**Kick-off: four-axis SCARA robot arm for machine builders**

Our customers build small assembly machines. They want a tabletop SCARA arm to bolt into them for picking, placing and pressing in small parts. They buy it as a component, so it has to fit their tables, tools and service habits. Plan for 1,000 a year. The controller is a separate project.

**Work**
- Reach 400 mm, work as close as 150 mm to the shoulder axis, and swing 240° at full reach.
- Vertical stroke 150 mm.
- Payload 3 kg. With 1 kg: at least 5 m/s across, 1 m/s vertically and 2,000°/s of tool rotation.
- Press with 100 N anywhere in reach.
- Repeat within ±0.03 mm.

**Fitting in**
- Table: four M8 screws on a 150 mm square, with two 6 mm dowels 150 mm apart, 30 mm behind the front screws.
- Base with its connectors, without mating plugs: within 260 x 200 mm.
- Mass at most 15 kg, as one fitter lifts it in.
- Tools clamp on a 16 mm h7 round and need 25 mm of it.
- At the arm the customer needs 15 signal cores, two 6 mm air lines and one 4 mm line.
- Supply 230 V, motors 500 W in all. Dry indoor use, IP20.

**Behaviour and service**
- The tool must not drop when power fails, and a fitter must be able to free it by hand.
- No homing after a power cut, or after two years in store.
- Moving cables must be replaceable with the robot on its table.

**Money**
Works cost €2,000 without controller; tooling €60,000 in all.

**Means**
We machine, cut sheet and assemble in house. Regular suppliers cover castings, forgings, mouldings, extrusions, gears, springs, welded work, electronics and coatings, and the usual catalogues are open to us.

The designer's answer:

**Design decisions**

**1. What the work asks of each axis.** I set both arm joints at 600°/s. Stretched out, the tool then moves at 10.5 rad/s × (0.4 + 0.2) m = 6.3 m/s. I allow 6 kg for the outer arm, centred 0.3 m from the shoulder. With 1 kg at the tool, inertia is 6 × 0.3² + 1 × 0.4² = 0.70 kg m². A peak of 39 N m reaches full speed in about 0.19 s, an estimate that leaves out the link and the motor's rotor. Pressing with 100 N at full reach puts 40 N m of tilt on the shoulder and 20 N m on the elbow.

**2. Two equal links, 200 + 200 mm.** With the elbow at 141°, the tool comes to 400 × sin 19.5° = 134 mm from the shoulder. Links of 240 + 160 mm would stop at 153 mm and miss the 150 mm target. The shoulder turns ±132°.

**3. The elbow motor rides on the outer arm.** A belt from the base would keep it off the arm. But the motor weighs 0.43 kg and adds only 0.43 × 0.2² = 0.017 kg m² at the shoulder, under 3 %. That doesn't pay for another belt inside the link.

**4. Backlash picks the reducers.** A planetary gear with 3 arcminutes of play gives 0.35 mm at 400 mm. I take strain wave reducers, 51:1 with the flexspline held. Their crossed roller bearings carry the links.
- Shoulder: 200 W, 0.64 N m × 51 = 33 N m before losses; the reducer limits it to 17 N m rated, 39 N m peak.
- Elbow: 100 W, 0.32 × 51 = 16 N m before losses; limited to 11 and 23 N m.
- Both motors run at 5,100 rpm at full speed.

Each motor sits in a turned 6061 flange whose spigot enters the reducer's register with 0.01 mm play. Nothing else centres it. O-rings keep the grease in.

**5. One shaft lifts and turns.** Raising the whole arm on a column would put about 11 kg, or 108 N, on a lift rated at 140 N. A 16 mm hollow ball screw spline moves only itself, two collars and the payload. It also gives the tool its 16 mm shank, 28 mm free below the collar. Turning the spline nut alone makes a spiral, so the controller turns the screw nut with it.

**6. Belts that fit inside the arm.** The lift runs 42:56 teeth. Its motor gives 0.32 × 56/42 × 2π/0.016 = 168 N before losses, and turns at 5,500 rpm for 1.1 m/s. With the roll at full speed as well it reaches 6,080 rpm, which the motor's supplier must confirm. The roll needs 12:1. In one stage from 20 teeth of 2 mm pitch, the large pulley would be 153 mm across, wider than the 134 mm arm. So it has two stages, 20:60 and 16:64, for 3.3 N m rated and 2,600°/s.

The 16-tooth pinion is pressed on an 8 mm stub. The fit stretches its thin wall to about 71,000 × 0.035 / 8 = 310 MPa. That is above the 275 MPa yield of 6061, so it is 7075, which yields at about 500 MPa.

Both motor plates and the bearing holder of the roll's intermediate shaft slide on slotted holes to tension the three belts. The plates stand on posts cast on the arm, which also take the motors' heat.

**7. A tool that stays up.** A spring-applied 0.32 N m brake on the lift motor holds 168 N at the shaft. Payload and shaft weigh about 33 N. A button on the arm frees it, fed by a 24 V supply in the cabinet that an emergency stop leaves on. With all power off that supply alone would leave the tool locked, so a 24 V battery of 1.2 Ah in the cabinet backs it. At the brake's 0.3 A that gives 1.2 / 0.3 = 4 h before losses. The arm joints have no weight to hold and no brake. The roll has no brake either, though with the screw nut held the weight tries to spiral the shaft down, with 33 × 0.016 / 2π = 0.08 N m. Only friction in the roll drive resists that, which is too little to hang 3 kg on. The roll motor needs a spring-applied brake too, with room and current for it. One like the lift's is 48 mm across, but the two motors stand 47 mm apart, and two brakes at 0.3 A each overload the 0.4 A brake output. A place for it, or for a longer motor with the brake built in, and its supply have to be worked out.

**8. Castings, chosen by the tooling money.** Base, link and outer arm are gravity die cast in A356. Pressure dies cost more than 1,000 sets a year repay, and the base needs a thick ring round its reducer. The shapes get at least 1° of draft and 1.5 mm of stock on machined faces. The base's motor way is cast solid to feed that ring, then milled out.

The link is 27 mm deep with a 7 mm roof, 5.5 mm walls and 5 mm ribs. With 100 N at the tool, its ribbed part carries up to 35 N m, about 13 MPa. It gives roughly 0.2 mm, in the direction of pressing. The M3 screws into the reducers' outputs would crush the casting, so they bear on steel rings.

**9. Cables over the shoulder.** Leading them through the joints needs hollow reducers and motors set aside, which the cost aim rules out. One 31 mm conduit arches from the base to just ahead of the elbow. Three cables, an earth lead and three air tubes fill under 40 % of its bore. Its lower fitting stands in a bush that drops into a plain bore, so fitting it doesn't twist the loom.

**10. Stops and memory.** M8 bolts in urethane buffers meet cast lugs at 136° and 144°. Every motor has an absolute encoder. A 9.6 Ah lithium pack at 0.2 mA lasts 48,000 h, over five years before self-discharge. It sits on a hatch in the base's side.

**Making**
- Castings: milled, then powder coated, machined seats masked.
- Cover: injection moulded V-0 ABS, 2.5 mm wall; its screw holes and the hole for the tool's lines are drilled, so no weld lines run from them.
- Sheet covers, panels, clamp rings and roll plate: laser cut; the bridge under the cover is bent too.
- Flanges, nut support, idler holder, bush: turned 6061. Lift plate: milled 6061.
- Pulleys: sawn from toothed bar and turned.
- Idler shaft and brake hub: C45. The hub is reamed again after its pulley is pressed on, because the press closes the bore.
- Stop collars: stainless 303.
- Bought: servos, reducers, ball screw spline, brake, belts, bearings, seals, conduit, connectors, battery, one motor pulley.

**Assembly**
1. Fit wave generator and flange to the shoulder motor, lower it into the base, add the reducer.
2. Bolt on the link with its stops.
3. On the bench, build the outer arm: elbow reducer and drive, spline nut, lift unit, roll unit, then the shaft with its screw nut from above.
4. Tension the belts and fit both collars.
5. Bolt the arm to the link from below.
6. Fit bridge and cable unit, plug in, lower the cover over the conduit.
7. Drop the bush into the base, join plugs and earths, close the base.
8. Set the zeros of both arm joints with a 4 mm pin, and those of roll and lift by the shaft's flat and end face. Then test the brake.

**Service.** After four screws the cover slides up the conduit with everything connected. The cable unit parts at plugs, lugs, clips, air fittings, three panel screws and one bush screw, all reached from the rear, from the top and under the cover. The elbow motor lifts out while the arm stays on.

**Check against the brief**
- Reach 200 + 200 = 400 mm: met. Payload 3 kg: met for the lift, with 33 N of 140 N rated; the shoulder's tilt, 9.81 × (3 × 0.4 + 6 × 0.3) = 29 N m without the link, awaits the reducer supplier's word on 40 N m. Above 1 kg the controller lowers speed and acceleration.
- Inner radius 134 mm, swing 264°: met. With both joints folded to one side, the controller must keep the arm clear of base and conduit.
- Stroke 150 mm: met, but the tool end goes 21.5 mm below the foot. Full stroke needs a pedestal or a table edge; a flat table leaves 128.5 mm. The buyer has yet to be asked whether that suits.
- Speeds 6.3 m/s, 1.1 m/s, 2,600°/s: met by the ratios if the motors, rated at about 3,000 rpm, reach 5,500 rpm, which their supplier must confirm too; cycle times to be tested.
- Press force 100 N: to be tested. The lift gives 140 N, but the reducer supplier must confirm the tilting moments of 40 and 20 N m.
- Repeatability: to be tested. One encoder step at the shoulder is 0.0004 mm at the tool.
- Table pattern (M8 on a 150 mm square, dowels 150 mm apart, 30 mm behind the front screws), tool shank (16 h7, 28 mm for 25), user lines (15 cores, air 6, 6 and 4 mm): met.
- Base 230 x 174 mm with connectors: met.
- Mass about 13 kg, an estimate: met; to be weighed.
- 230 V, 500 W: met. IP20: met. If the cover's cone ended 366 mm above the table, the shaft's top would sink below its rim in the lowest 57 mm of the stroke and leave a 32 mm hole, open to a finger. So the cone goes on as a tube, closed on top at 470 mm. At its upper stop the shaft reaches 465 mm, 2.5 mm under the lid. An 11 mm hole in the lid lets the tool's lines into the hollow shaft and keeps out the 12 mm test finger. The tube makes the cover's mould dearer.
- Tool held without power: missed, as the roll has no brake yet; to be tested with 3 kg once it has one. Hand release: met while the cabinet's 24 V is on. With all power off it hangs on the cabinet's battery, and is missed until the controller's project has fitted that.
- No homing, two years' storage: met by calculation.
- Cables replaced on the table: met. The arm's encoders lose their battery meanwhile, so their zeros are set again.
- Cost and tooling: not costed, so €2,000 and €60,000 stay open until suppliers' prices are added up. Gravity dies, three equal 100 W motors and the outside conduit serve them.

**Trade-offs I accept**
- The shoulder motor comes out through the base's bottom, so the robot must leave its table.
- The stops catch an overrun at low speed; after a full-speed crash they are changed. Whether bolts and lugs hold the arm's 0.5 × 0.70 × 10.5² = 39 J isn't shown. That must be worked out before the castings' dies are cut, and the stops made stronger if they don't.
- The upper collar's lock screw stands over 1 mm of shaft wall. It is only run in until it touches, and held by threadlocker.
- At the upper stop the head of that collar's clamp screw clears the cover's tube by only 0.5 mm, and the bridge's screw holes let the cover sit up to 0.75 mm off. So once the cover is on, the shaft is run up and turned slowly; if it rubs, the bridge is shifted. The possible 0.25 mm overlap remains a fault: the tube must be drawn wider before its mould is cut.

**Before release: a load hung on friction**

The roll's brake isn't in the model that follows yet, and the battery for the hand release falls to the controller's project. Both hold up the robot's release: the first because someone could be hurt, the second because a fitter couldn't free the tool in a power cut.

design.py (build123d, millimetres) builds the pieces and their assembly, and ends with product, the parts list, where each made piece names the folder of its shop programs. Its other words: bodies: what moves as one, the first standing still; joins: how the copies of a body hold; joints: a tree, each at 0 in the pose drawn; couples: gears, screws, belts and cables; cables: drawn only; order: each copy with the way it comes from, and how far; show: about six seconds of the product at work; stands: false if it is held, hung or bolted down; mounted: what a wall, door or bench holds; yearly: how many are made in a year; spec: the ratings, loads, sizes and flows of such a product; drives: what moves each axis; tools: tool points with their payload; unit: two parts of one bought reducer or screw. Part 1 of 4:

FILE: design.py
"""Four-axis tabletop SCARA: 200 + 200 mm reach, 150 mm lift, 3 kg payload."""
import math
from collections import namedtuple
from functools import cache

from build123d import *


def polar(r, angle, about=(0, 0)):
    return (about[0] + r * math.cos(math.radians(angle)), about[1] + r * math.sin(math.radians(angle)))


def circle_of(d, count, start=0, about=(0, 0)):
    return [polar(d / 2, start + 360 * k / count, about) for k in range(count)]


def pairs(*points):
    """Each point and its twin across the centre line."""
    return [(x, side * y) for x, y in points for side in (1, -1)]


def swung(points, angle, about):
    """Points of a sub-assembly that stands at about, turned by angle."""
    return [polar(y, angle + 90, polar(x, angle, about)) for x, y in points]


def lean(height, angle):
    return height * math.tan(math.radians(angle))


# ---- Axes. Names that end in _Z are heights above the table.
LINK, ARM = 200, 200
SHOULDER_RANGE, ELBOW_RANGE, ROLL_RANGE = 132, 141, 360
STROKE, STROKE_UP, OVERRUN = 150, 44, 6.5
LEAD = 16
# With both joints folded to one side (shoulder past 55, elbow past 115 degrees) the controller keeps the outer arm and the quill clear of base and conduit.
# The tool end goes 21.5 below the foot: for the whole stroke the base stands on a pedestal or at the table's edge.
# Top speeds hold for the rated 1 kg; the controller lowers speed and acceleration up to 3 kg, within the reducers' peak torque.

# ---- Shop sizes
STOCK, DRAFT, WEB = 1.5, 2, 4  # machining stock, draft, and the skin left across cast bores
LEAD_IN, FIT = 0.5, 0.04  # chamfer of seats; play of a pilot in its H7 bore, taken off the pilot
EDGE = 0.4  # chamfer on the castings' edges that a hand meets
CLOSE_FIT = 0.01  # play of the two H6 pilots between a servo and its reducer
PITCH = {3: 0.5, 4: 0.7, 5: 0.8, 6: 1, 8: 1.25}
CLEAR = {3: 3.4, 4: 4.5, 5: 5.5, 6: 6.6, 8: 9}
COVER_THREAD, CAP_THREAD, STOP_THREAD, NUT_THREAD, SUPPORT_THREAD, SHAFT_THREAD = 8, 6.5, 17.5, 10, 9, 9  # depths of blind threads
CORD, GROOVE_W, GROOVE_DEEP = 1, 1.5, 0.8  # O-ring face grooves
ZERO_D, ZERO_DEEP = 4, 5  # notches in which a pin sets the zero of shoulder and elbow

# ---- Servos (200 W on a 60 flange, 100 W on a 40 flange) and flat strain wave reducers (sizes 20 and 17)
Servo = namedtuple("Servo", "side corner flange pilot pilot_h circle shaft shaft_l key tap case encoder_d encoder_l rotor_d bearing_d bell")
BIG = Servo(60, 5, 7, 50, 3, 70, 14, 30, 5, 5, 60, 52, 20, 30, 32, 20)
SMALL = Servo(40, 3.5, 5, 30, 2.5, 46, 8, 25, 3, 3, 50, 38, 16, 17, 19, 6)
Gear = namedtuple("Gear", "outer fixed_circle output output_circle teeth_d brim_ring output_ring motor_ring flange_t register washer_d servo")
SHOULDER = Gear(90, 84, 69, 61.4, 50, 76, 53, 53, 12, 71, 20, BIG)
ELBOW = Gear(80, 74, 59, 52, 42, 65, 44, 34, 10, 61, 12.5, SMALL)
RATIO = 51  # a 50:1 gear with its flexspline held and its circular spline as the output
GEAR_L, GEAR_RING, GEAR_BOLTS, GEAR_PILOT = 19, 13, 12, 2
BRIM_T, SPIGOT_H, FLANGE_PLAY = 3.5, 2, 0.4  # a motor flange's spigot enters the reducer's register, and nothing else centres it
WAVE_LIP, WASHER_T, KEY_L, KEY_BACK = 2, 2, 12, 1
OUTPUT_GRIP, OUTPUT_THREAD, CLAMP_T, CLAMP_W, GREASE_DEEP = 15, 8.5, 3, 7.4, 9
REDUCER_THREAD, ELBOW_THREAD = 11.5, 8.5
FLANGE_PIN_D, FLANGE_PIN_L, FLANGE_PIN_DEEP, FLANGE_PIN_HOLE, FLANGE_PIN_AT = 3, 8, 5, 3.2, polar(SHOULDER.fixed_circle / 2, 15)
CUP_SIDE, CUP_CORNER, CUP_PLAY, CUP_RIM_T, CUP_WELL, CUP_SCREWS = 66, 10, 1, 5, 55, circle_of(74, 4, 45)  # the elbow flange
CUP_RING, CUP_CORD, CUP_GROOVE_D, CUP_GROOVE_W, CUP_GROOVE_Z = 58.5, 1.5, 58.8, 2, -7
Plug = namedtuple("Plug", "thick wide")
POWER_PLUG, ENCODER_PLUG = Plug(6, 9), Plug(4, 11)  # one is too thick and the other too wide for the wrong socket
PLUG_IN, PLUG_OUT, PLUG_Y, SOCKET_T = 8, 10, 6.5, 9.4

# ---- Base
FOOT_T, FOOT_W, FOOT_FRONT, FOOT_CHAMFER, FOOT_NOSE_R, FOOT_HEEL_R, FOOT_ROUND = 12, 174, -66, 27, 14, 8, 2.5
MOUNT_X, MOUNT_SQUARE, MOUNT_SPOT, SPOT_DEEP = -30, 150, 18, 1
MOUNT_HOLES = pairs((MOUNT_X, MOUNT_SQUARE / 2), (MOUNT_X + MOUNT_SQUARE, MOUNT_SQUARE / 2))  # M8 to the table
DOWEL_D, DOWEL_DEEP, DOWEL_HOLES = 6, 6, pairs((0, MOUNT_SQUARE / 2))  # 6 H7
DATUM_X, DATUM_Y, DATUM_W, DATUM_H = -69, 47, 16, 9  # two milled pads on the foot's front edge, by which it is set square
DATUM_CORNER, DATUM_ROUND = 3.5, 3  # milled into these rounds, the pads are left with blunt edges
BASE_R, BASE_DRAFT, BASE_REAR, BASE_WALL, BASE_FILLET = 57, 1, 140, 6.5, 5
HEEL_EDGE_Y = BASE_R + 2  # the foot's rear edge is broken from here outward
DRUM_Z, NECK_R, NECK_Z = 143, 49, 155
DECK_Z, DECK_EDGE_Z, DECK_ROUND, FLARE_R = 113, 104, 12, 26
LUG_X, LUG_W, LUG_Z = 82, 32, 154
DECK_SCREWS, DECK_SPOT, DECK_SPOT_Z, DECK_THREAD = pairs((127, 38)), 9, 107.5, 12  # M4 for the user's cable clamps
GLAND_X, GLAND_Z, GLAND_M, GLAND_PITCH = 110, 114, 32, 1.5
BUSH_RIM_D, BUSH_RIM_T = 43, 2.5  # the lower conduit fitting stands in a bush, which drops into a plain bore of the deck
BUSH_D, BUSH_L, BUSH_PLAY, BUSH_BOSS = 40, 14, 0.1, 50
BUSH_SCREW_Z, BUSH_SCREW_L, BUSH_GROOVE_D, BUSH_GROOVE_W = 105.5, 10, 37, 5.4  # an M5 from the rear stands in the bush's groove
BUSH_SEAT_Z = GLAND_Z - BUSH_RIM_T
ROOM_Z, MOTOR_WAY, MOTOR_WAY_R = 111, 66, 11
BOTTOM_X, BOTTOM_L, BOTTOM_W, BOTTOM_R, BOTTOM_DEEP, BOTTOM_T = 40, 192, 122, 24, 4, 1.5
BOTTOM_SCREWS = pairs(polar(54.5, 135), (45, 54.5), (112, 54.5))
BASE_EARTH, BASE_EARTH_Z = (100, -42.5), 90  # a boss under the deck
WINDOW_W, WINDOW_Z, WINDOW_H, WINDOW_R = 78, 53, 78, 5.5  # rear opening
SHOULDER_ZERO = (0, NECK_R)

# ---- Connector plate; points on it are (y, z)
REAR_W, REAR_BOTTOM_Z, REAR_TOP_Z, REAR_T, BEND_R = 98, 9, 97, 3, 3
REAR_SCREWS = [(y, z) for z, y in pairs((20, 43.5), (86, 43.5))]
REAR_PITCH, MAIN_Z, AIR_Z = 22, 32, 82  # every nut has room for its socket wrench
POWER_AT, SIGNAL_AT, USER_AT = (-REAR_PITCH, MAIN_Z), (REAR_PITCH, MAIN_Z), (0, 57)
AIR_6_AT, AIR_4_AT = [(-REAR_PITCH, AIR_Z), (REAR_PITCH, AIR_Z)], (0, AIR_Z)
REAR_EARTHS = [(y, z) for z, y in pairs((54, -31), (67, -31))]  # one stud each: supply, shoulder servo, base, cable unit
MAIN_M, USER_M, SMALL_M = 23, 20, 12  # threads of the panel parts
Coupler = namedtuple("Coupler", "at slope wide poles ferrule")  # the in-line plug pairs at which the cable unit parts from the plate; a shielded one has a ferrule at each end
COUPLERS, COUPLER_L, COUPLER_T = [Coupler((98, -17, 37), 0, 20, 12, 5), Coupler((98, 17, 37), 0, 17, 14, 5), Coupler((99, 0, 51), 15, 14, 15, 0)], 24, 9

# ---- Battery hatch in the far side of the base; points on it are (x, z) from its middle
HATCH_X, HATCH_Y, HATCH_Z, HATCH_L, HATCH_H, HATCH_T, HATCH_WAY_L, HATCH_WAY_H, HATCH_WALL = 80, 54.5, 55, 96, 74, 3, 74, 66, 9
HATCH_SCREWS = pairs((-42.5, 25), (42.5, 25))
BATTERY_AT, BATTERY_SCREW_Y, BOARD_AT = (0, -16), 31, (0, 16)
BOARD_L, BOARD_W, BOARD_T, BOARD_LIFT = 30, 66, 1.6, 6
BOARD_HOLES = pairs((-11, 29), (11, 29))
BOARD_INLET, BOARD_OUTLETS = (-9, 0), [(8, y) for y in (-16.5, -5.5, 5.5, 16.5)]
INLET_PITCH = 2.5  # the pack's plug is a JST XH and the encoders' are JST PH, so neither mates with the other's socket

# ---- Inner link
LINK_Z, LINK_TOP_Z, BOSS_Z, SHOULDER_R, ELBOW_R, LINK_DRAFT, LINK_ROUND = 156, 183, 190, 49.5, 42, 1.5, 2
LINK_WALL, LINK_ROOF, LINK_RIB, LINK_RIB_X = 5.5, 7, 5, -112
CAP_T, CAP_PLAY, CAP_SCREWS, SUNK_D = 3, 0.5, 3, 6.72  # countersinks for ISO 10642 M3
Cap = namedtuple("Cap", "d circle pocket")
SHOULDER_CAP, ELBOW_CAP = Cap(89, 79, 70), Cap(77, 67, 60)
SHOULDER_STOPS, ELBOW_STOP = pairs((-67, 29)), (58 - LINK, 0)  # they meet their lugs at 136 and 144 degrees
BUFFER_D, BUFFER_H, BUFFER_CORE, BUFFER_SEAT, STOP_BOSS = 20, 12, 13.2, 4, 20  # the urethane covers the head of its M8
SHOULDER_GEAR_Z = LINK_Z + GEAR_PILOT - GEAR_L
ELBOW_GEAR_Z = LINK_TOP_Z - GEAR_PILOT + GEAR_L

# ---- Outer arm frame; x runs from the quill to the elbow
SEAM_Z, TRAY_Z, NOSE_Z, HUB_Z, TRAY_ROUND = 223, 206, 189, 186, 4
NOSE_X, NOSE_R, TAIL_R, CHIN_X, CHIN_R, HUB_R = -6, 52.5, 67, 11, 46, 47
STOP_R, STOP_W, STOP_Z, STOP_ROUND = 58, 49, 188, 0.5
ELBOW_ZERO_R, ELBOW_ZERO_ANGLE = HUB_R - 1.5, 12  # the pin passes beside the stop's buffer
ELBOW_ZERO, HUB_ZERO = (polar(ELBOW_ZERO_R, ELBOW_ZERO_ANGLE, (x, 0)) for x in (-LINK, ARM))  # the link's hole and the hub's notch
SPINE_W, SPINE_Z = 20, 200
LIP_H, LIP_IN, LIP_DRAFT, RIM, TRAY_X, FLOOR_Z, PAD_Z, PAD_D = 4, 3.5, 4, 7.4, 11, 212, 216, 11
FOAM_T, FOAM_H = 1.5, 3  # tape round the lip, squeezed by a third
GATE_X, GATE_W = ARM, 10  # the cover's gate lies under its rim, on the far side
RELIEF_D, RELIEF_L, RELIEF_DEEP = 12, GATE_W + 2, 1  # a pocket in the arm's ledge takes the gate's vestige
RELIEF_Y = TAIL_R - LIP_IN + 0.5 + RELIEF_D / 2
RING_R, RING_Z, RING_BORE, CUP_THREAD, TAIL_PAD_Z = 47, 214, 61.2, 8.5, 219
WALL_R, WALL_T, WALL_Z, WALL_OPEN, WALL_BORE, PILLAR_ANGLE = 40, 14, 256, 84, 72, -7
SUPPORT_SCREWS = [polar(40.5, a) for a in (90, 150, 210, 270, PILLAR_ANGLE)]
CHIN_COVER_D, CHIN_COVER_BORE, CHIN_COVER_DEEP, CHIN_COVER_T = 86, 33, 2.5, 1.5
CHIN_SCREWS = circle_of(76, 3)
ACCESSORY_HOLES = pairs((100, 46), (120, 46))  # M4
RAIL_AT, RAIL_WAYS, RAIL_PITCH = (196, -46), 5, 12  # the earth rail, cast on the tray and milled bare
RAIL_L = (RAIL_WAYS - 1) * RAIL_PITCH
ARM_EARTHS = [(RAIL_AT[0] - RAIL_L / 2 + k * RAIL_PITCH, RAIL_AT[1]) for k in range(RAIL_WAYS)]  # one thread each: roll servo, lift servo, panel, cable unit, elbow servo

# ---- Ball screw spline 16 x 16 with support bearings on both nuts
QUILL_D, QUILL_BORE, QUILL_L, QUILL_Z, TOOL_L, TRACK_R, TRACK_DEEP = 16, 11, 330, 84.5, 28, 1.2, 0.8
COLLAR_T, LOWER_COLLAR_D, UPPER_COLLAR_D, COLLAR_SLIT, COLLAR_SCREW_X, COLLAR_SEAT, COLLAR_NOTCH = 8, 30, 28, 1, 10.8, 3.5, 6
COLLAR_TURN, LOCK_L, LOCK_DEEP = 60, 8, 1.5  # an M4 in the upper collar stands in a pocket of the quill
BUMPER_D, BUMPER_BORE, BUMPER_T = 28, 17, 3
NUT_D, NUT_FLANGE, NUT_FLANGE_T, NUT_RING, NUT_CIRCLE, NUT_HUB, NUT_END, NUT_HUB_CIRCLE = 48, 64, 6, 21, 56, 36, 31, 27
NUT_SCREWS, SPLINE_SCREWS, HUB_SCREWS = circle_of(NUT_CIRCLE, 6), circle_of(NUT_CIRCLE, 6, 30), circle_of(NUT_HUB_CIRCLE, 6)
LOWER_COLLAR_Z, UPPER_COLLAR_Z = QUILL_Z + TOOL_L, QUILL_Z + QUILL_L - COLLAR_T
SPLINE_END_Z = LOWER_COLLAR_Z + COLLAR_T + STROKE_UP + OVERRUN
SCREW_END_Z = UPPER_COLLAR_Z - (STROKE - STROKE_UP) - OVERRUN - BUMPER_T
SPLINE_HUB_Z, SCREW_HUB_Z = SPLINE_END_Z + 50, SCREW_END_Z - 37
SPLINE_SEAT_Z, SCREW_SEAT_Z = 207, 279
SUPPORT_D, SUPPORT_T, SUPPORT_BODY, SUPPORT_SPIGOT, SUPPORT_RECESS = 90, 7, 66, 2.5, 60

# ---- Belt drives: lift 42:56 on a 3GT-396 belt, roll 20:60 on a 2GT-172 and 16:64 on a 3GT-300
Form = namedtuple("Form", "pitch cord depth root_r flank_r offset tip_r")  # the GT groove; cord: how far the pitch line lies outside the tips
GT2, GT3 = Form(2, 0.254, 0.75, 0.555, 1, 0.4, 0.15), Form(3, 0.381, 1.14, 0.85, 1.52, 0.61, 0.25)
Wheel = namedtuple("Wheel", "form teeth")
LIFT_DRIVER, SCREW_WHEEL = Wheel(GT3, 42), Wheel(GT3, 56)
ROLL_DRIVER, IDLER_WHEEL, IDLER_PINION, SPLINE_WHEEL = Wheel(GT2, 20), Wheel(GT2, 60), Wheel(GT3, 16), Wheel(GT3, 64)
LIFT_SPAN, LIFT_ANGLE, IDLER_SPAN, IDLER_ANGLE, ROLL_SPAN, ROLL_ANGLE = 124.3, 11, 87, -20.5, 44.2, 10
LIFT_AT, IDLER_AT = polar(LIFT_SPAN, LIFT_ANGLE), polar(IDLER_SPAN, IDLER_ANGLE)
ROLL_AT = polar(ROLL_SPAN, ROLL_ANGLE, IDLER_AT)
LOW_Z, LOW_W, HIGH_Z, HIGH_W, BELT_MARGIN = 219, 17, 241, 12, 1  # the two levels of teeth
Flange = namedtuple("Flange", "outer bore grip")
FLANGE_T, FLANGE_LEAD_IN, SPLINE_FLANGE, LIFT_FLANGE = 1, 0.3, Flange(66, 56, 0.09), Flange(45, 32, 0.08)
WEB_T, HUB_PILOT, WHEEL_BORE, SPLINE_DISH, SCREW_DISH, SCREW_BOSS, TOOTH_LEAD_IN = 6, 3, 18, 46, 38, 44, 1
PLATE_Z, PLATE_T, PLATE_W, PLATE_END, PLATE_CORNER, TENSION = 255, 6, 42, 41, 4, 3
MOTOR_Z = PLATE_Z + PLATE_T
PULL_D, PULL_AT = 3, (37.5, 0)  # takes the hook of the force gauge that tensions a belt
POST_D, POST_DRAFT, POST_THREAD = 9, 1.5, 9  # cast on the arm, they lead the servos' heat into it
LIFT_POSTS, ROLL_POSTS = pairs((-33, 12), (33.5, 16)), [(-71, 8.5), (-69, -10), *pairs((33.5, 16))]
POSTS = swung(LIFT_POSTS, LIFT_ANGLE, LIFT_AT) + swung(ROLL_POSTS, ROLL_ANGLE, ROLL_AT)
ROLL_PLATE_EDGE = [*pairs((PLATE_END, -23)), (-66, 21), (-79, 13), (-76, -14.5), (-50, -20.5)]
BRAKE_D, BRAKE_H, BRAKE_TOP, BRAKE_EAR, BRAKE_PILOT, BRAKE_SQUARE, SQUARE_CORNER = 48, 14, 2, 3, 66, 15, 2.5
LEG_L, LEG_W, LEG_END, LEG_CORNER, LEG_LIP, BRAKE_SCREWS, BRAKE_THREAD = 24, 10, 35.5, 2, 2.5, circle_of(59, 2), 8.5
BELT_GAP = 4  # between the lift pulley's flanges and the legs; the belt is 2.4 thick
LEG_BORE = LIFT_FLANGE.outer + 2 * BELT_GAP
SLEEVE_D, SLEEVE_GRIP, LIFT_HUB_D, LIFT_HUB_L, SQUARE_L = 16, 0.04, 20, 5.5, 8.5
IDLER_D, IDLER_SHOULDER, IDLER_HUB_D, HUB_L, IDLER_LAND, LAND_H, IDLER_FLAT, STUB_D, STUB_GRIP = 10, 13, 17.5, 6, 14, 1, 0.5, 8, 0.035
BEARING_D, BEARING_W, BEARING_GAP, BEARING_FLOAT = 26, 8, 22, 1  # 6000-2Z
BEARING_PLAY = 0.15  # end room of the lower bearing, so that the holder always seats on its plate
HOLDER_T, HOLDER_BODY, HOLDER_BORE, HOLDER_EAR, HOLDER_CIRCLE, HOLDER_ANGLE, HOLDER_SLOT = 4, 32, 23, 5.5, 45, -45, 2.4
HOLDER_SCREWS = circle_of(HOLDER_CIRCLE, 2, HOLDER_ANGLE)
HOLDER_H = 2 * BEARING_W + BEARING_GAP + BEARING_FLOAT
IDLER_TOP_Z = MOTOR_Z + HOLDER_H - BEARING_FLOAT

# ---- Cover: rings from the seam to the sloping top, each (x, z, radius) at the nose and at the tail
COVER_WALL, TOP_X, TOP_Z, TOP_SLOPE, TOP_END = 2.5, 30, 342.5, 8, 217
COVER_RINGS = [
    (NOSE_X - NOSE_R, SEAM_Z, NOSE_R, ARM + TAIL_R, SEAM_Z, TAIL_R),
    (-57.5, 245, 51.5, 264.5, 247, 65),
    (-56, 268, 50.5, 260, 272, 62),
    (-52, 285, 48.5, 252, 292, 58),
    (-46.5, 299, 46, 245, 313, 54),
    (-39, 311, 43.5, 239.5, 336, 50.5),
    (-28, 321, 41, 235.5, 353, 47.5),
    (-12, 330, 37.5, 231.5, 363, 44.5),
    (8, 337, 33, 226, 368, 40),
    (TOP_X, TOP_Z, 26, TOP_END, TOP_Z + lean(TOP_END - TOP_X, TOP_SLOPE), 33),
]
CONE_Z, CONE_R, CONE_BORE, CONE_DRAFT, CONE_BLEND = 352, 19.4, 33.8, 3.5, 5
TUBE_ROOM, TUBE_DRAFT = 2.5, 0.7  # the cone goes on as a tube, closed just above the quill's upper stop
TUBE_Z = QUILL_Z + QUILL_L + STROKE_UP + OVERRUN + TUBE_ROOM + COVER_WALL

# ---- User panel and the bridge under it; x runs up the slope
PANEL_T, PANEL, PANEL_PLAY = 3, (20, 13, 160, 25), 0.7
PANEL_SCREWS, COVER_SCREWS = [*pairs((16, 7)), (180, 0)], pairs((36, 21.5), (104, 26.5))
LIMITER_D, LIMITER_HOLE, PANEL_EARTH = 4.5, 4.6, (32, 3)  # steel sleeves take the cover screws' force
LAMP_AT, SOCKET_AT, TOP_GLAND_AT = (47, 0), (74, 0), (153, 0)
BUTTON_X, PANEL_PITCH = 97, 20  # button and air bulkheads stand on a square that leaves room for a socket wrench on each nut
(BUTTON_AT, TOP_AIR_4_AT), TOP_AIR_6_AT = pairs((BUTTON_X, PANEL_PITCH / 2)), pairs((BUTTON_X + PANEL_PITCH, PANEL_PITCH / 2))
BRIDGE_T, BRIDGE_LEG_W, BRIDGE_HEEL, BRIDGE_TOE = 3, 30, 15, 6
BRIDGE_EDGE = [(15, 15), (34, 25), (102, 29.5), (164, 30), (178, 15)]
BRIDGE_WINDOW = (34, 13.5, 153, 23)
BRIDGE_FRONT, BRIDGE_BACK, BRIDGE_POST_L = 6, 188, 60
BRIDGE_POST, BRIDGE_SCREWS = (61, 8), pairs((250, 9))
CLIP_DOWN, CLIP_Y, CLIP_REACH, CLIP_W, CLIP_T = 58, 10, 11, 10, 0.8  # the two screen clips on the bridge's back leg
LUG_REACH, LUG_H = 8.5, 11  # where the barrel of an earth lug stands and ends

# ---- Corrugated conduit and its two fittings
CONDUIT_D, CONDUIT_ROOT, CONDUIT_BORE, CONDUIT_PITCH = 31, 28, 25.5, 4
FITTING_D, FITTING_H, FITTING_SOCKET, FITTING_THREAD = 39, 36, 20, 10
INSERT_T, INSERT_WEB, INSERT_SLIT = 8, 1, 0.3
Way = namedtuple("Way", "d angle")  # the holes of the strain relief; cables and tubes fill 38 % of the conduit
WAYS = {"power": Way(7.5, -146), "signal": Way(7.5, 146), "user": Way(6.5, 0), "earth": Way(3, 46), "near air": Way(6, -90), "far air": Way(6, 90), "small air": Way(4, -46)}
RISER_R, RISER_RIBS, NECK_BEND_R, NECK_RIBS = 900, 36, 90, 18

PLAIN = (Align.CENTER, Align.CENTER, Align.MIN)
SUNK = (Align.CENTER, Align.CENTER, Align.MAX)
SLOPE = Pos(TOP_X, 0, TOP_Z) * Rot(0, -TOP_SLOPE, 0)
AT_HATCH = Pos(HATCH_X, HATCH_Y, HATCH_Z) * Rot(90, 0, 0)  # z points into the base


# ---------------------------------------------------------------- Features
def level(z):
    return Plane.XY.offset(z)


def on(points, z, way=1):
    """Places on a face at height z that looks up (1) or down (-1)."""
    return [Location((x, y, z), (0 if way > 0 else 180, 0, 0)) for x, y in points]


def on_rear(points, x):
    return [Location((x, y, z), (0, 90, 0)) for y, z in points]


def face_at(shape, z):
    """The largest level face at height z."""
    return shape.faces().filter_by(Plane.XY).filter_by_position(Axis.Z, z - 0.01, z + 0.01).sort_by(SortBy.AREA)[-1]


def egg(x0, r0, x1, r1):
    """Two circles on the x axis with their common tangents."""
    s = (r0 - r1) / (x1 - x0)
    c = math.sqrt(1 - s * s)
    a, b = (x0 + r0 * s, r0 * c), (x1 + r1 * s, r1 * c)
    with BuildSketch() as sketch:
        with BuildLine():
            ThreePointArc(a, (x0 - r0, 0), (a[0], -a[1]))
            Line((a[0], -a[1]), (b[0], -b[1]))
            ThreePointArc((b[0], -b[1]), (x1 + r1, 0), b)
            Line(b, a)
        make_face()
    return sketch.face()


def section(points, rounds=(), plane=Plane.XZ):
    """A polygon on a plane; rounds are (corner number, radius)."""
    with BuildSketch() as sketch:
        Polygon(*points, align=None)
        for k, radius in rounds:
            fillet(sketch.vertices().sort_by_distance((*points[k], 0))[0], radius)
    return plane * sketch.face()


def turn(points, rounds=(), at=(0, 0), mode=Mode.ADD):
    """Revolves an (r, z) outline about an upright axis."""
    revolve(Pos(*at) * section(points, rounds), Axis((*at, 0), (0, 0, 1)), mode=mode)


def boss(points, d, z_root, z_end, mode=Mode.ADD):
    """A drafted round, d across at its end; a cored one has a radius at its floor."""
    for at in points:
        turn([(0, z_root), (d / 2 + lean(abs(z_end - z_root), DRAFT), z_root), (d / 2, z_end), (0, z_end)], [(2, 2)] if mode == Mode.SUBTRACT else [], at, mode)


def seat(at, d, z_face, z_floor, lead=LEAD_IN):
    """A bore with a lead-in chamfer."""
    inward = math.copysign(lead, z_floor - z_face)
    turn([(0, z_face), (d / 2 + lead, z_face), (d / 2, z_face + inward), (d / 2, z_floor), (0, z_floor)], at=at, mode=Mode.SUBTRACT)


def drill(places, d, depth):
    with Locations(*places):
        Cylinder(d / 2, depth, align=SUNK, mode=Mode.SUBTRACT)


def drilled_depth(size, depth):
    """How deep the tap drill goes under a blind thread."""
    return depth + 3 * PITCH[size]


def tap(places, size, depth):
    """A blind thread with the rest of its tap drill's hole."""
    r, deep = (size - PITCH[size]) / 2, drilled_depth(size, depth)
    hole = Solid.revolve(section([(0, 0), (size / 2, 0), (size / 2, -depth), (r, -depth), (r, -deep), (0, -deep - lean(r, 20))]), 360, Axis.Z)
    with Locations(*places):
        add(hole, mode=Mode.SUBTRACT)


def groove(at, ring, z_face, way):
    """The face groove for an O-ring of that bore."""
    r0, r1, z = (ring + CORD - GROOVE_W) / 2, (ring + CORD + GROOVE_W) / 2, z_face - way * GROOVE_DEEP
    turn([(r0, z_face), (r1, z_face), (r1, z), (r0, z)], at=at, mode=Mode.SUBTRACT)


def zero_notch(at, angle, z_face, way):
    """A round-ended notch in a rim, open toward angle; way is that of the face."""
    with BuildSketch(level(z_face)) as sketch:
        SlotCenterPoint(polar(ZERO_D / 2, angle, at), at, ZERO_D)
    extrude(sketch.sketch, -way * ZERO_DEEP, mode=Mode.SUBTRACT)


def hexagon(af, z0, z1, mode=Mode.ADD):
    with BuildSketch(level(z0)) as sketch:
        RegularPolygon(af / 2, 6, major_radius=False)
    extrude(sketch.sketch, z1 - z0, mode=mode)


def tube(outer, bore, z0, z1, mode=Mode.ADD):
    turn([(bore / 2, z0), (outer / 2, z0), (outer / 2, z1), (bore / 2, z1)], mode=mode)


# ---------------------------------------------------------------- Base
@cache
def base_casting():
    top_r, rear = BASE_R - lean(DRUM_Z - FOOT_T, BASE_DRAFT), BASE_REAR + STOCK + lean(DECK_Z, BASE_DRAFT)
    skirt_r, skirt_z = BASE_R + BASE_FILLET + 0.3, FOOT_T + BASE_FILLET
    with BuildPart() as crown:  # drum, flare and arched deck, which trim the walls
        with BuildSketch(Plane.YZ) as arch:
            with BuildLine():
                Polyline((top_r + 1.5, DECK_EDGE_Z), (BASE_R + 1.5, 0), (-BASE_R - 1.5, 0), (-top_r - 1.5, DECK_EDGE_Z))
                ThreePointArc((-top_r - 1.5, DECK_EDGE_Z), (0, DECK_Z), (top_r + 1.5, DECK_EDGE_Z))
            make_face()
            fillet(arch.vertices().group_by(Axis.Y)[-1], DECK_ROUND)
        extrude(amount=rear + 5)
        split(bisect_by=Plane((rear, 0, 0), z_dir=(1, 0, lean(1, BASE_DRAFT))), keep=Keep.BOTTOM)
        fillet(crown.faces().sort_by(Axis.X)[-1].edges().sort_by(Axis.Z)[1:], 7)
        turn([(0, 0), (100, 0), (100, DECK_EDGE_Z - 12), (top_r + 3, DECK_EDGE_Z - 2), (top_r + 0.3, DRUM_Z), (0, DRUM_Z)], [(3, FLARE_R), (4, 3)])
        Box(rear - 7, FOOT_W, skirt_z, align=(Align.MIN, Align.CENTER, Align.MIN))
    with BuildPart() as room:
        with BuildSketch(level(-STOCK)):
            with Locations((-10, 0)):
                RectangleRounded(BASE_REAR - BASE_WALL + 10, 2 * (BASE_R - BASE_WALL) - 1, 8, align=(Align.MIN, Align.CENTER))
        extrude(amount=DECK_Z, taper=1.5)
        with BuildSketch(Plane.YZ.offset(-20)):
            with BuildLine():
                edge = (BASE_R, DECK_EDGE_Z - BASE_WALL - 2)
                Polyline(edge, (BASE_R, -10), (-BASE_R, -10), (-edge[0], edge[1]))
                ThreePointArc((-edge[0], edge[1]), (0, DECK_Z - BASE_WALL), edge)
            make_face()
        extrude(amount=200, mode=Mode.INTERSECT)
        fillet(room.faces().sort_by(Axis.Z)[-1].edges(), 4)
        inner_r = BASE_R - BASE_WALL
        turn([(0, -STOCK), (inner_r, -STOCK), (inner_r - lean(ROOM_Z, 1.5), ROOM_Z), (0, ROOM_Z)], [(2, 3)])  # the motor's way is cast solid, and feeds the ring round it
    with BuildPart() as part:
        wall = section([(0, FOOT_T - 1), (skirt_r, FOOT_T - 1), (skirt_r, FOOT_T), (BASE_R, FOOT_T), (top_r, DRUM_Z), (0, DRUM_Z)], [(3, BASE_FILLET)], Plane.YZ)
        revolve(wall, Axis.Z, 180)
        extrude([wall, wall.mirror(Plane.XZ)], rear, dir=(1, 0, 0))
        add(crown.part, mode=Mode.INTERSECT)
        with BuildPart() as foot:
            with BuildSketch(level(-STOCK)) as outline:
                with Locations((FOOT_FRONT, 0)):
                    Rectangle(rear + 1 - FOOT_FRONT, FOOT_W, align=(Align.MIN, Align.CENTER))
                chamfer(outline.vertices().group_by(Axis.X)[0], FOOT_CHAMFER)
                fillet(outline.vertices().filter_by(lambda v: v.X < 0), FOOT_NOSE_R)
                fillet(outline.vertices().group_by(Axis.X)[-1], FOOT_HEEL_R)
            extrude(amount=FOOT_T + STOCK, taper=DRAFT)
            fillet(foot.edges().group_by(Axis.Z)[-1], FOOT_ROUND)
            for at in MOUNT_HOLES:  # a cast vee breaks the edge of each spot face, as the wall leaves no room for a chamfer mill
                turn([(MOUNT_SPOT / 2 - EDGE, FOOT_T), (MOUNT_SPOT / 2 + EDGE, FOOT_T), (MOUNT_SPOT / 2, FOOT_T - EDGE)], at=at, mode=Mode.SUBTRACT)
        with BuildPart() as datums:
            with BuildSketch(level(-STOCK)):
                with Locations(*pairs((DATUM_X - STOCK, DATUM_Y))):
                    RectangleRounded(FOOT_FRONT - DATUM_X + 8, DATUM_W, DATUM_CORNER, align=(Align.MIN, Align.CENTER))
            extrude(amount=DATUM_H + STOCK, taper=DRAFT)
            fillet(datums.edges().group_by(Axis.Z)[-1], DATUM_ROUND)
        with BuildPart() as lug:  # the link's stop bolts meet it
            with BuildSketch(level(DECK_EDGE_Z + 3)):
                with Locations((NECK_R - 4, 0)):
                    RectangleRounded(LUG_X - NECK_R + 5, LUG_W + 2, 5, align=(Align.MIN, Align.CENTER))
            extrude(amount=LUG_Z - DECK_EDGE_Z - 3, taper=1.5)
            fillet(lug.edges().group_by(Axis.Z)[-1], 2)
        turn([(0, DRUM_Z - 1), (NECK_R + 3, DRUM_Z - 1), (NECK_R + 3, DRUM_Z), (NECK_R + lean(NECK_Z + STOCK - DRUM_Z, DRAFT), DRUM_Z), (NECK_R, NECK_Z + STOCK), (0, NECK_Z + STOCK)], [(3, 2)])
        add(room.part, mode=Mode.SUBTRACT)
        with BuildSketch(level(DECK_EDGE_Z - BASE_WALL)):  # the lug is cored from inside
            with Locations((NECK_R + 1, 0)):
                RectangleRounded(LUG_X - NECK_R - 5, LUG_W - 8, 4, align=(Align.MIN, Align.CENTER))
        extrude(amount=LUG_Z - DECK_EDGE_Z, taper=DRAFT, mode=Mode.SUBTRACT)
        boss([BASE_EARTH], PAD_D + 1, DECK_EDGE_Z - 1, BASE_EARTH_Z)
        boss([(GLAND_X, 0)], BUSH_BOSS, DECK_Z - BASE_WALL + 1, GLAND_Z - BUSH_L)
        boss([(GLAND_X, 0)], BUSH_D - 2 * STOCK - 1, GLAND_Z, GLAND_Z - BUSH_L + WEB, Mode.SUBTRACT)
        boss([(0, 0)], SHOULDER.outer - 2 * STOCK - 2, NECK_Z + STOCK, SHOULDER_GEAR_Z - SHOULDER.flange_t + STOCK, Mode.SUBTRACT)
    return part.part


@cache
def faced_base():
    """The casting with foot, neck, rear and datum pads milled."""
    with BuildPart() as part:
        add(base_casting())
        split(bisect_by=Plane.XY, keep=Keep.TOP)
        split(bisect_by=level(NECK_Z), keep=Keep.BOTTOM)
        split(bisect_by=Plane.YZ.offset(BASE_REAR), keep=Keep.BOTTOM)
        split(bisect_by=Plane.YZ.offset(DATUM_X), keep=Keep.TOP)
    return part.part


def bottom_recess():
    with BuildSketch() as sketch:
        with Locations((BOTTOM_X, 0)):
            RectangleRounded(BOTTOM_L, BOTTOM_W, BOTTOM_R)
    return sketch.face()


def make_base():
    flange_z = SHOULDER_GEAR_Z - SHOULDER.flange_t
    with BuildPart() as part:
        add(faced_base())
        extrude(bottom_recess(), BOTTOM_DEEP, mode=Mode.SUBTRACT)
        chamfer(face_at(part, 0).edges() + face_at(part, NECK_Z).outer_wire().edges(), EDGE)
        # Seat of the shoulder drive, and the way for its motor
        seat((0, 0), SHOULDER.outer, NECK_Z, flange_z)
        with BuildSketch(level(flange_z)):
            RectangleRounded(MOTOR_WAY, MOTOR_WAY, MOTOR_WAY_R)
        extrude(amount=ROOM_Z - flange_z - 1, mode=Mode.SUBTRACT)
        tap(on(circle_of(SHOULDER.fixed_circle, GEAR_BOLTS), flange_z), 3, REDUCER_THREAD)
        drill(on([FLANGE_PIN_AT], flange_z), FLANGE_PIN_D, FLANGE_PIN_DEEP)
        zero_notch(SHOULDER_ZERO, 90, NECK_Z, 1)
        # Seat of the conduit's bush, and the two screws behind it
        drill(on(DECK_SCREWS, DECK_Z), DECK_SPOT, DECK_Z - DECK_SPOT_Z)
        drill(on(DECK_SCREWS, DECK_SPOT_Z), 4, DECK_THREAD)
        drill(on([(GLAND_X, 0)], GLAND_Z), BUSH_RIM_D + 1, BUSH_RIM_T)
        seat((GLAND_X, 0), BUSH_D, BUSH_SEAT_Z, GLAND_Z - BUSH_L - 1)
        drill(on_rear([(0, BUSH_SCREW_Z)], BASE_REAR), 5, BASE_REAR - GLAND_X)
        # Foot
        drill(on(MOUNT_HOLES, FOOT_T + 1), MOUNT_SPOT, SPOT_DEEP + 1)
        for at in MOUNT_HOLES:
            seat(at, CLEAR[8], FOOT_T - SPOT_DEEP, 0, EDGE)
        drill(on(DOWEL_HOLES, 0, -1), DOWEL_D, DOWEL_DEEP)
        corner = section([(BASE_REAR - EDGE, FOOT_T), (BASE_REAR, FOOT_T - EDGE), (BASE_REAR, FOOT_T)])
        for side in (1, -1):
            extrude(Pos(0, side * HEEL_EDGE_Y) * corner, FOOT_W / 2, dir=(0, side, 0), mode=Mode.SUBTRACT)
        tap(on(BOTTOM_SCREWS, BOTTOM_DEEP, -1), 3, COVER_THREAD)
        tap(on([BASE_EARTH], BASE_EARTH_Z, -1), 4, COVER_THREAD)
        # Rear opening
        with BuildSketch(Plane.YZ.offset(BASE_REAR)):
            with Locations((0, WINDOW_Z)):
                RectangleRounded(WINDOW_W, WINDOW_H, WINDOW_R)
        extrude(amount=-12, mode=Mode.SUBTRACT)
        drill(on_rear(REAR_SCREWS, BASE_REAR), 4, 14)
        # Recess and opening of the battery hatch
        for length, height, deep in ((HATCH_L, HATCH_H, -5), (HATCH_WAY_L, HATCH_WAY_H, HATCH_WALL)):
            with BuildSketch(Plane(AT_HATCH)):
                RectangleRounded(length, height, WINDOW_R)
            extrude(amount=deep, mode=Mode.SUBTRACT)
        drill([AT_HATCH * place for place in on(HATCH_SCREWS, 0, -1)], 3, HATCH_WALL)
    return part.part


def make_conduit_bush():
    """The lower fitting is screwed into it before the loom is threaded. It goes into the deck without turning, and its groove takes the screw at any angle, so the loom keeps its own lie."""
    r, rim, root, c = (BUSH_D - BUSH_PLAY) / 2, BUSH_RIM_D / 2, BUSH_SCREW_Z - GLAND_Z, LEAD_IN
    with BuildPart() as part:
        turn([(0, -BUSH_L), (r - c, -BUSH_L), (r, c - BUSH_L), (r, -BUSH_RIM_T), (rim, -BUSH_RIM_T), (rim, -c), (rim - c, 0), (0, 0)])
        tube(BUSH_D, BUSH_GROOVE_D, root - BUSH_GROOVE_W / 2, root + BUSH_GROOVE_W / 2, Mode.SUBTRACT)
        seat((0, 0), GLAND_M, 0, -BUSH_L)
    return part.part


def make_bottom_plate():
    with BuildPart() as part:
        with BuildSketch():
            with Locations((BOTTOM_X, 0)):
                RectangleRounded(BOTTOM_L - 1, BOTTOM_W - 1, BOTTOM_R - 0.5)
            with Locations(*BOTTOM_SCREWS):
                Circle(CLEAR[3] / 2, mode=Mode.SUBTRACT)
        extrude(amount=BOTTOM_T)
    return part.part


REAR_HOLES = [(POWER_AT, MAIN_M), (SIGNAL_AT, MAIN_M), (USER_AT, USER_M), *((at, SMALL_M) for at in (*AIR_6_AT, AIR_4_AT))]
BATTERY_TAPS, BOARD_TAPS = swung(pairs((0, BATTERY_SCREW_Y)), 90, BATTERY_AT), swung(BOARD_HOLES, 90, BOARD_AT)


def make_connector_plate():
    """Closes the base's rear, and is the main earth terminal; z = 0 is its inner face, which is bare under the lugs and the connectors' nuts."""
    with BuildPart() as part:
        with BuildSketch():
            with Locations((0, REAR_BOTTOM_Z)):
                RectangleRounded(REAR_W, REAR_TOP_Z - REAR_BOTTOM_Z, 5, align=(Align.CENTER, Align.MIN))
            for at, size in REAR_HOLES:
                with Locations(at):
                    Circle(size / 2 + 0.2, mode=Mode.SUBTRACT)
            with Locations(*REAR_SCREWS, *REAR_EARTHS):
                Circle(CLEAR[4] / 2, mode=Mode.SUBTRACT)
        extrude(amount=REAR_T)
    return part.part


def hatch_blank():
    with BuildSketch() as sketch:
        RectangleRounded(HATCH_L - 1, HATCH_H - 1, WINDOW_R - 0.5)
        with Locations(*HATCH_SCREWS):
            Circle(CLEAR[3] / 2, mode=Mode.SUBTRACT)
    return sketch.face()


def make_battery_hatch():
    """Comes off by four screws with the battery and its board, while everything stays plugged in."""
    with BuildPart() as part:
        extrude(hatch_blank(), -HATCH_T)
        drill(on(BATTERY_TAPS + BOARD_TAPS, 0), 3, HATCH_T)
    return part.part


def make_battery_board():
    with BuildPart() as part:
        with BuildSketch():
            Rectangle(BOARD_L, BOARD_W)
            with Locations(*BOARD_HOLES):
                Circle(1.6, mode=Mode.SUBTRACT)
        extrude(amount=BOARD_T)
    return part.part


def make_battery_pack():
    """Four ER14505 cells, two by two, in a cradle with two ears."""
    cell, length = 14.5, 50.5
    with BuildPart() as part:
        Box(2 * cell + 1, 2 * BATTERY_SCREW_Y + 7, 2, align=PLAIN)
        with Locations((0, length / 2 + 0.5, 0), (0, -length / 2 - 0.5, 0)):
            Box(2 * cell + 1, 1.5, 2 * cell + 2.5, align=PLAIN)
        with BuildSketch(Plane.XZ):
            with Locations((0, cell + 2.2)):
                with GridLocations(cell + 0.2, cell + 0.2, 2, 2):
                    Circle(cell / 2 - 0.2)
        extrude(amount=length / 2, both=True)
        drill(on(pairs((0, BATTERY_SCREW_Y)), 2), CLEAR[3], 2)
    return part.part


# ---------------------------------------------------------------- Inner link
SHOULDER_POCKET_Z = LINK_Z + GEAR_PILOT + OUTPUT_GRIP
ELBOW_POCKET_Z = LINK_TOP_Z - GEAR_PILOT - OUTPUT_GRIP
ELBOW_AT = (-LINK, 0)
ELBOW_PAD_D = ELBOW.output + 9


@cache
def link_casting():
    parting = LINK_Z - STOCK
    boss_r = SHOULDER_R - lean(BOSS_Z - parting, LINK_DRAFT)
    with BuildPart() as pockets:
        with BuildSketch(level(parting)) as outline:
            add(egg(-LINK, ELBOW_R - LINK_WALL, 0, SHOULDER_R - LINK_WALL))
            Circle(SHOULDER_R + 3, mode=Mode.SUBTRACT)
            with Locations(ELBOW_AT):
                Circle(ELBOW_R + 2, mode=Mode.SUBTRACT)
            Rectangle(2 * LINK, LINK_RIB, mode=Mode.SUBTRACT)
            with Locations((LINK_RIB_X, 0)):
                Rectangle(LINK_RIB, 2 * SHOULDER_R, mode=Mode.SUBTRACT)
            with Locations(*((x + 20, y + math.copysign(10, y)) for x, y in SHOULDER_STOPS)):
                Rectangle(STOP_BOSS + 40, STOP_BOSS + 20, mode=Mode.SUBTRACT)
            with Locations((ELBOW_STOP[0] - 10, 0)):
                Rectangle(STOP_BOSS + 20, STOP_BOSS + 8, mode=Mode.SUBTRACT)
            fillet(outline.vertices(), 4)
        extrude(amount=LINK_TOP_Z - LINK_ROOF - parting, taper=DRAFT)
        fillet(pockets.edges().group_by(Axis.Z)[-1], 2.5)
    with BuildPart() as part:
        extrude(level(parting) * egg(-LINK, ELBOW_R, 0, SHOULDER_R), LINK_TOP_Z - parting, taper=LINK_DRAFT)
        fillet(part.edges().group_by(Axis.Z)[-1], LINK_ROUND)
        with BuildPart() as crown:  # the raised boss runs out into the link's top
            turn([(0, LINK_TOP_Z - 6), (boss_r + 14, LINK_TOP_Z - 6), (boss_r + 14, LINK_TOP_Z - 1), (boss_r + 2, LINK_TOP_Z + 0.5), (boss_r - 1, BOSS_Z), (0, BOSS_Z)], [(3, 6), (4, 1.5)])
            extrude(level(parting) * egg(-LINK, ELBOW_R, 0, SHOULDER_R), BOSS_Z - parting, taper=LINK_DRAFT, mode=Mode.INTERSECT)
        boss([ELBOW_AT], ELBOW_PAD_D, LINK_TOP_Z - 1, LINK_TOP_Z + STOCK)
        add(pockets.part, mode=Mode.SUBTRACT)
        boss([(0, 0)], SHOULDER_CAP.pocket - 2 * STOCK - 1, BOSS_Z, SHOULDER_POCKET_Z + STOCK, Mode.SUBTRACT)
        boss([ELBOW_AT], ELBOW_CAP.pocket - 2 * STOCK - 1, parting, ELBOW_POCKET_Z - STOCK, Mode.SUBTRACT)
        boss([(0, 0)], SHOULDER.teeth_d - 5, parting, LINK_Z + GEAR_PILOT + GREASE_DEEP, Mode.SUBTRACT)
        boss([ELBOW_AT], ELBOW.teeth_d - 5, LINK_TOP_Z + STOCK, LINK_TOP_Z - GEAR_PILOT - GREASE_DEEP + 1, Mode.SUBTRACT)
    return part.part


@cache
def faced_link():
    """The casting with its underside milled."""
    with BuildPart() as part:
        add(link_casting())
        split(bisect_by=level(LINK_Z), keep=Keep.TOP)
    return part.part


def make_inner_link():
    with BuildPart() as part:
        add(faced_link())
        chamfer(face_at(part, LINK_Z).edges(), EDGE)
        drill(on([ELBOW_AT], LINK_TOP_Z + 5), ELBOW_PAD_D + 2, 5)
        # Each end takes a reducer's output from one side, and its screws and a cap from the other
        for at, gear, cap, face, back, pocket in (((0, 0), SHOULDER, SHOULDER_CAP, LINK_Z, BOSS_Z, SHOULDER_POCKET_Z), (ELBOW_AT, ELBOW, ELBOW_CAP, LINK_TOP_Z, LINK_Z, ELBOW_POCKET_Z)):
            way = 1 if back > face else -1
            seat(at, gear.output, face, face + way * GEAR_PILOT)
            groove(at, gear.output_ring, face + way * GEAR_PILOT, -way)
            drill(on([at], back, way), cap.pocket, abs(back - pocket))
            seat(at, cap.d + CAP_PLAY, back, back - way * CAP_T, EDGE)
            drill(on(circle_of(gear.output_circle, GEAR_BOLTS, 0, at), pocket, way), CLEAR[3], OUTPUT_GRIP)
            tap(on(circle_of(cap.circle, CAP_SCREWS, 0, at), back - way * CAP_T, way), 3, CAP_THREAD)
        tap(on(SHOULDER_STOPS, LINK_Z, -1), 8, STOP_THREAD)
        tap(on([ELBOW_STOP], LINK_TOP_Z), 8, STOP_THREAD)
        # At zero, a pin lies in this notch and the base's; another goes up through the hole into the notch of the outer arm's hub
        zero_notch(SHOULDER_ZERO, 90, LINK_Z, -1)
        drill(on([ELBOW_ZERO], LINK_TOP_Z), ZERO_D, LINK_TOP_Z - LINK_Z)
    return part.part


def clamp_ring(gear):
    """Spreads the output screws' force on the cast link."""
    with BuildPart() as part:
        tube(gear.output_circle + CLAMP_W, gear.output_circle - 2 * CLAMP_W, 0, CLAMP_T)
        drill(on(circle_of(gear.output_circle, GEAR_BOLTS), CLAMP_T), CLEAR[3], CLAMP_T)
    return part.part


def make_shoulder_clamp_ring():
    return clamp_ring(SHOULDER)


def make_elbow_clamp_ring():
    return clamp_ring(ELBOW)


def joint_cap(cap):
    with BuildPart() as part:
        Cylinder(cap.d / 2, CAP_T, align=SUNK)
        with PolarLocations(cap.circle / 2, CAP_SCREWS):
            CounterSinkHole(CLEAR[3] / 2, SUNK_D / 2, counter_sink_angle=90)
    return part.part


def make_stop_buffer():
    with BuildPart() as part:
        turn([(BUFFER_CORE / 2, 0), (BUFFER_D / 2, 0), (BUFFER_D / 2, BUFFER_H), (BUFFER_CORE / 2, BUFFER_H)], [(2, 1)])
    return part.part


def make_shoulder_cap():
    return joint_cap(SHOULDER_CAP)


def make_elbow_cap():
    return joint_cap(ELBOW_CAP)


# ---------------------------------------------------------------- Shoulder and elbow drives; z runs from the motor to the output
def motor_screws(servo):
    return circle_of(servo.circle, 4 if servo is BIG else 2, 45)


def motor_thread(servo):
    return servo.flange + 1.2


def spigot(gear):
    """The outline of a flange's spigot, from its bore outward."""
    r = (gear.register - CLOSE_FIT) / 2
    return [(gear.servo.pilot / 2, SPIGOT_H), (r - LEAD_IN, SPIGOT_H), (r, SPIGOT_H - LEAD_IN), (r, 0)]


def motor_seat(gear):
    """The lead-in of the servo's pilot, its O-ring and its blind threads."""
    servo, z = gear.servo, -gear.flange_t
    seat((0, 0), servo.pilot, z, SPIGOT_H)
    groove((0, 0), gear.motor_ring, z, -1)
    tap(on(motor_screws(servo), z, -1), 4, motor_thread(servo))


def make_shoulder_flange():
    """Centres the servo in the reducer's register. Its bore passes the wave generator, so the servo comes out through the base's bottom."""
    r, t = (SHOULDER.outer - FLANGE_PLAY) / 2, SHOULDER.flange_t
    with BuildPart() as part:
        turn([*spigot(SHOULDER), (r, 0), (r, LEAD_IN - t), (r - LEAD_IN, -t), (BIG.pilot / 2, -t)])
        motor_seat(SHOULDER)
        groove((0, 0), SHOULDER.brim_ring, 0, 1)
        drill(on(circle_of(SHOULDER.fixed_circle, GEAR_BOLTS), 0), CLEAR[3], t)
        drill(on([FLANGE_PIN_AT], 0), FLANGE_PIN_HOLE, t)
    return part.part


CUP_RIM = ELBOW_GEAR_Z - RING_Z

def make_elbow_flange():
    """A cup that goes down through the outer arm into the reducer's register, and lifts out with servo and wave generator while the arm stays on."""
    r, top, t = (ELBOW.register - CLOSE_FIT) / 2, CUP_RIM - CUP_RIM_T, ELBOW.flange_t
    with BuildPart() as part:
        turn([*spigot(ELBOW)[:-1], (r, top), (SMALL.pilot / 2, top)])
        with BuildSketch(level(CUP_RIM)):
            RectangleRounded(CUP_SIDE, CUP_SIDE, CUP_CORNER)
        extrude(amount=-CUP_RIM_T)
        seat((0, 0), CUP_WELL, top, -t)
        motor_seat(ELBOW)
        tube(ELBOW.register, CUP_GROOVE_D, CUP_GROOVE_Z, CUP_GROOVE_Z + CUP_GROOVE_W, Mode.SUBTRACT)
        drill(on(CUP_SCREWS, CUP_RIM), CLEAR[4], CUP_RIM_T)
    return part.part


def shaft_washer(gear):
    with BuildPart() as part:
        tube(gear.washer_d, CLEAR[gear.servo.tap], 0, WASHER_T)
    return part.part


def make_large_washer():
    return shaft_washer(SHOULDER)


def make_small_washer():
    return shaft_washer(ELBOW)


def roller_track(gear, grow):
    r, z, half = gear.output / 2 + 0.3, GEAR_RING - 5.5, 2.4 + grow
    return [(r - half, z), (r, z - half), (r + half, z), (r, z + half)]


def flexspline(gear):
    """The thin hat-shaped cup, with its brim under the bearing's outer ring; the brim's bore is the register."""
    r, outer, register, skin = gear.teeth_d / 2, (gear.outer - FIT) / 2, gear.register / 2, SPIGOT_H + 0.4
    with BuildPart() as part:
        turn([(r - 0.5, GEAR_L - 0.5), (r - 0.5, skin), (register, skin), (register, 0), (outer, 0), (outer, BRIM_T), (register, BRIM_T), (register, skin + 0.5), (r, skin + 0.5), (r, GEAR_L - 0.5)])
        drill(on(circle_of(gear.fixed_circle, GEAR_BOLTS), BRIM_T), CLEAR[3], BRIM_T)
    return part.part


def bearing_ring(gear):
    with BuildPart() as part:
        tube(gear.outer - FIT, gear.output + 1.2, BRIM_T, GEAR_RING)
        turn(roller_track(gear, 0), mode=Mode.SUBTRACT)
        drill(on(circle_of(gear.fixed_circle, GEAR_BOLTS), GEAR_RING), CLEAR[3], GEAR_RING)
    return part.part


def crossed_rollers(gear):
    with BuildPart() as part:
        turn(roller_track(gear, 0))
    return part.part


def circular_spline(gear):
    """The output, which is also the crossed roller bearing's inner ring."""
    r, outer = gear.teeth_d / 2, (gear.output - FIT) / 2
    with BuildPart() as part:
        turn([(r + 1.5, BRIM_T + 0.3), (outer, BRIM_T + 0.3), (outer, GEAR_L - 0.3), (outer - 0.3, GEAR_L), (r + 0.05, GEAR_L), (r + 0.05, GEAR_L - 7), (r + 1.5, GEAR_L - 8)])
        turn(roller_track(gear, 0.06), mode=Mode.SUBTRACT)
        drill(on(circle_of(gear.output_circle, GEAR_BOLTS), GEAR_L), 3, OUTPUT_THREAD)
    return part.part


def shaft_tip(gear):
    return gear.servo.shaft_l - gear.flange_t


def wave_generator(gear):
    """The cam with its thin bearing; its lip is clamped on the end of the motor's shaft."""
    servo, tip, r = gear.servo, shaft_tip(gear), gear.teeth_d / 2 - 0.55
    hub, bore, hole = servo.shaft / 2 + 5, servo.shaft / 2, CLEAR[servo.tap] / 2
    low, high = GEAR_L - 7, GEAR_L - 1
    with BuildPart() as part:
        turn([(bore, 3), (hub, 3), (hub, low + 1), (r - 5, low + 1), (r - 5, low), (r, low), (r, high), (r - 5, high), (r - 5, high - 2), (hub, high - 2), (hub, tip + WAVE_LIP), (hole, tip + WAVE_LIP), (hole, tip), (bore, tip)])
        with Locations((0, 0, 3)):
            Box(bore + 0.4 * servo.key + 0.2, servo.key, tip - 3, align=(Align.MIN, Align.CENTER, Align.MIN), mode=Mode.SUBTRACT)
    return part.part


def shaft_key(servo, mode=Mode.ADD):
    """DIN 6885 A, where it lies in the shaft."""
    with BuildSketch(Plane.YZ.offset(servo.shaft / 2 - 0.6 * servo.key)) as sketch:
        with Locations((0, servo.shaft_l - KEY_BACK - KEY_L / 2)):
            SlotOverall(KEY_L, servo.key, rotation=90)
    extrude(sketch.sketch, servo.key, mode=mode)


def parallel_key(servo):
    with BuildPart() as part:
        shaft_key(servo)
    return part.part


def sockets(servo):
    """The mouths of the power and the encoder socket; a plug's lead leaves along z."""
    if servo is BIG:
        return [Location((servo.side / 2 + 2, y, 14 - servo.case), (0, 90, 0)) for y in (-PLUG_Y, PLUG_Y)]
    return [Location((servo.side / 2 + SOCKET_T / 2 - 0.1, y, -26), (180, 0, 0)) for y in (-PLUG_Y, PLUG_Y)]


def servo_bearings(servo):
    return [-servo.flange - 2, 1 - servo.case]


def servo_case(servo):
    a, inner, (front, back) = servo.side, servo.side / 2 - 5, servo_bearings(servo)
    with BuildPart() as part:
        with BuildSketch():
            RectangleRounded(a, a, servo.corner)
        extrude(amount=-servo.case)
        with BuildSketch(level(-servo.flange)):  # corners relieved for the screws
            with Locations(*circle_of(servo.circle + 6 * math.sqrt(2), 4, 45)):
                RectangleRounded(14, 14, 4)
        extrude(amount=-servo.case, mode=Mode.SUBTRACT)
        Cylinder((servo.pilot - CLOSE_FIT) / 2, servo.pilot_h, align=PLAIN)
        drill(on(motor_screws(servo), 0), CLEAR[4], servo.flange)
        r, b = servo.shaft / 2 + 0.3, servo.bearing_d / 2
        turn([(0, 5), (r, 5), (r, front + 6), (b, front + 6), (b, front), (inner, front), (inner, back + servo.bell), (b, back + servo.bell), (b, back), (r, back), (r, -servo.case), (0, -servo.case)], mode=Mode.SUBTRACT)
        with Locations(*sockets(servo)):
            Box(SOCKET_T, 2 * PLUG_Y + 1, PLUG_IN + 3, align=SUNK)
        for place, plug in zip(sockets(servo), (POWER_PLUG, ENCODER_PLUG)):
            with Locations(place):
                Box(plug.thick + 0.1, plug.wide + 0.1, PLUG_IN, align=SUNK, mode=Mode.SUBTRACT)
                with Locations((0, 0, 2.1 - PLUG_IN)):  # the window in which the latch catches, and is pressed to let go
                    Box(SOCKET_T / 2, 4.4, 2.1, align=(Align.MIN, Align.CENTER, Align.MAX), mode=Mode.SUBTRACT)
    return part.part


def servo_winding(servo):
    front, back = servo_bearings(servo)
    with BuildPart() as part:
        tube(servo.side - 10, servo.rotor_d + 1, back + servo.bell + 1, front - 1)
    return part.part


def servo_bearing(servo):
    with BuildPart() as part:
        tube(servo.bearing_d, servo.shaft + 0.04, 0, 6)
    return part.part


def servo_rotor(servo):
    """Shaft, magnets and the encoder's code disc."""
    (front, back), r, tail = servo_bearings(servo), (servo.shaft - 0.02) / 2, -servo.case - servo.encoder_l / 2
    drum, disc, low = servo.rotor_d / 2, servo.encoder_d / 2 - 6, back + servo.bell + 4
    with BuildPart() as part:
        turn([(0, servo.shaft_l), (r - 0.4, servo.shaft_l), (r, servo.shaft_l - 0.4), (r, front - 0.05), (r + 1.5, front - 0.05), (r + 1.5, front - 4), (drum, front - 4), (drum, low), (r + 1.5, low),
              (r + 1.5, back + 6.05), (r, back + 6.05), (r, tail + 1), (disc, tail + 1), (disc, tail), (0, tail)])
        shaft_key(servo, Mode.SUBTRACT)
        drill(on([(0, 0)], servo.shaft_l), servo.tap, 2 * servo.tap + 1.5)
    return part.part


def servo_encoder(servo):
    r, z0, z1 = servo.encoder_d / 2, -servo.case, -servo.case - servo.encoder_l
    with BuildPart() as part:
        turn([(r, z0), (r, z1), (0, z1), (0, z1 + 4), (r - 2, z1 + 4), (r - 2, z0)], [(1, 2)])
    return part.part


def servo_plug(plug):
    """Keyed by its section and by its latch, which catches in the socket."""
    side = plug.thick / 2
    with BuildPart() as part:
        Box(plug.thick, plug.wide, PLUG_IN, align=SUNK)
        Box(plug.thick + 2.6, plug.wide + 2, PLUG_OUT, align=PLAIN)
        with Locations((side - 1.2, 0, 0)):
            Box(0.8, plug.wide, PLUG_IN, align=SUNK, mode=Mode.SUBTRACT)
        extrude(section([(side, 0.2 - PLUG_IN), (side + 0.5, 2 - PLUG_IN), (side, 2 - PLUG_IN)]), 2, both=True)
    return part.part


# ---------------------------------------------------------------- Outer arm
HUB_AT = (ARM, 0)
PADS = {PAD_Z: [BRIDGE_POST], TAIL_PAD_Z: BRIDGE_SCREWS}
PAD_THREADS = [(PADS[PAD_Z], PAD_Z, 13.5), (PADS[TAIL_PAD_Z], TAIL_PAD_Z, 16.5)]
ARM_CUP_SCREWS = swung(CUP_SCREWS, 0, HUB_AT)


def arm_outline(inset=0):
    return egg(NOSE_X, NOSE_R - inset, ARM, TAIL_R - inset)
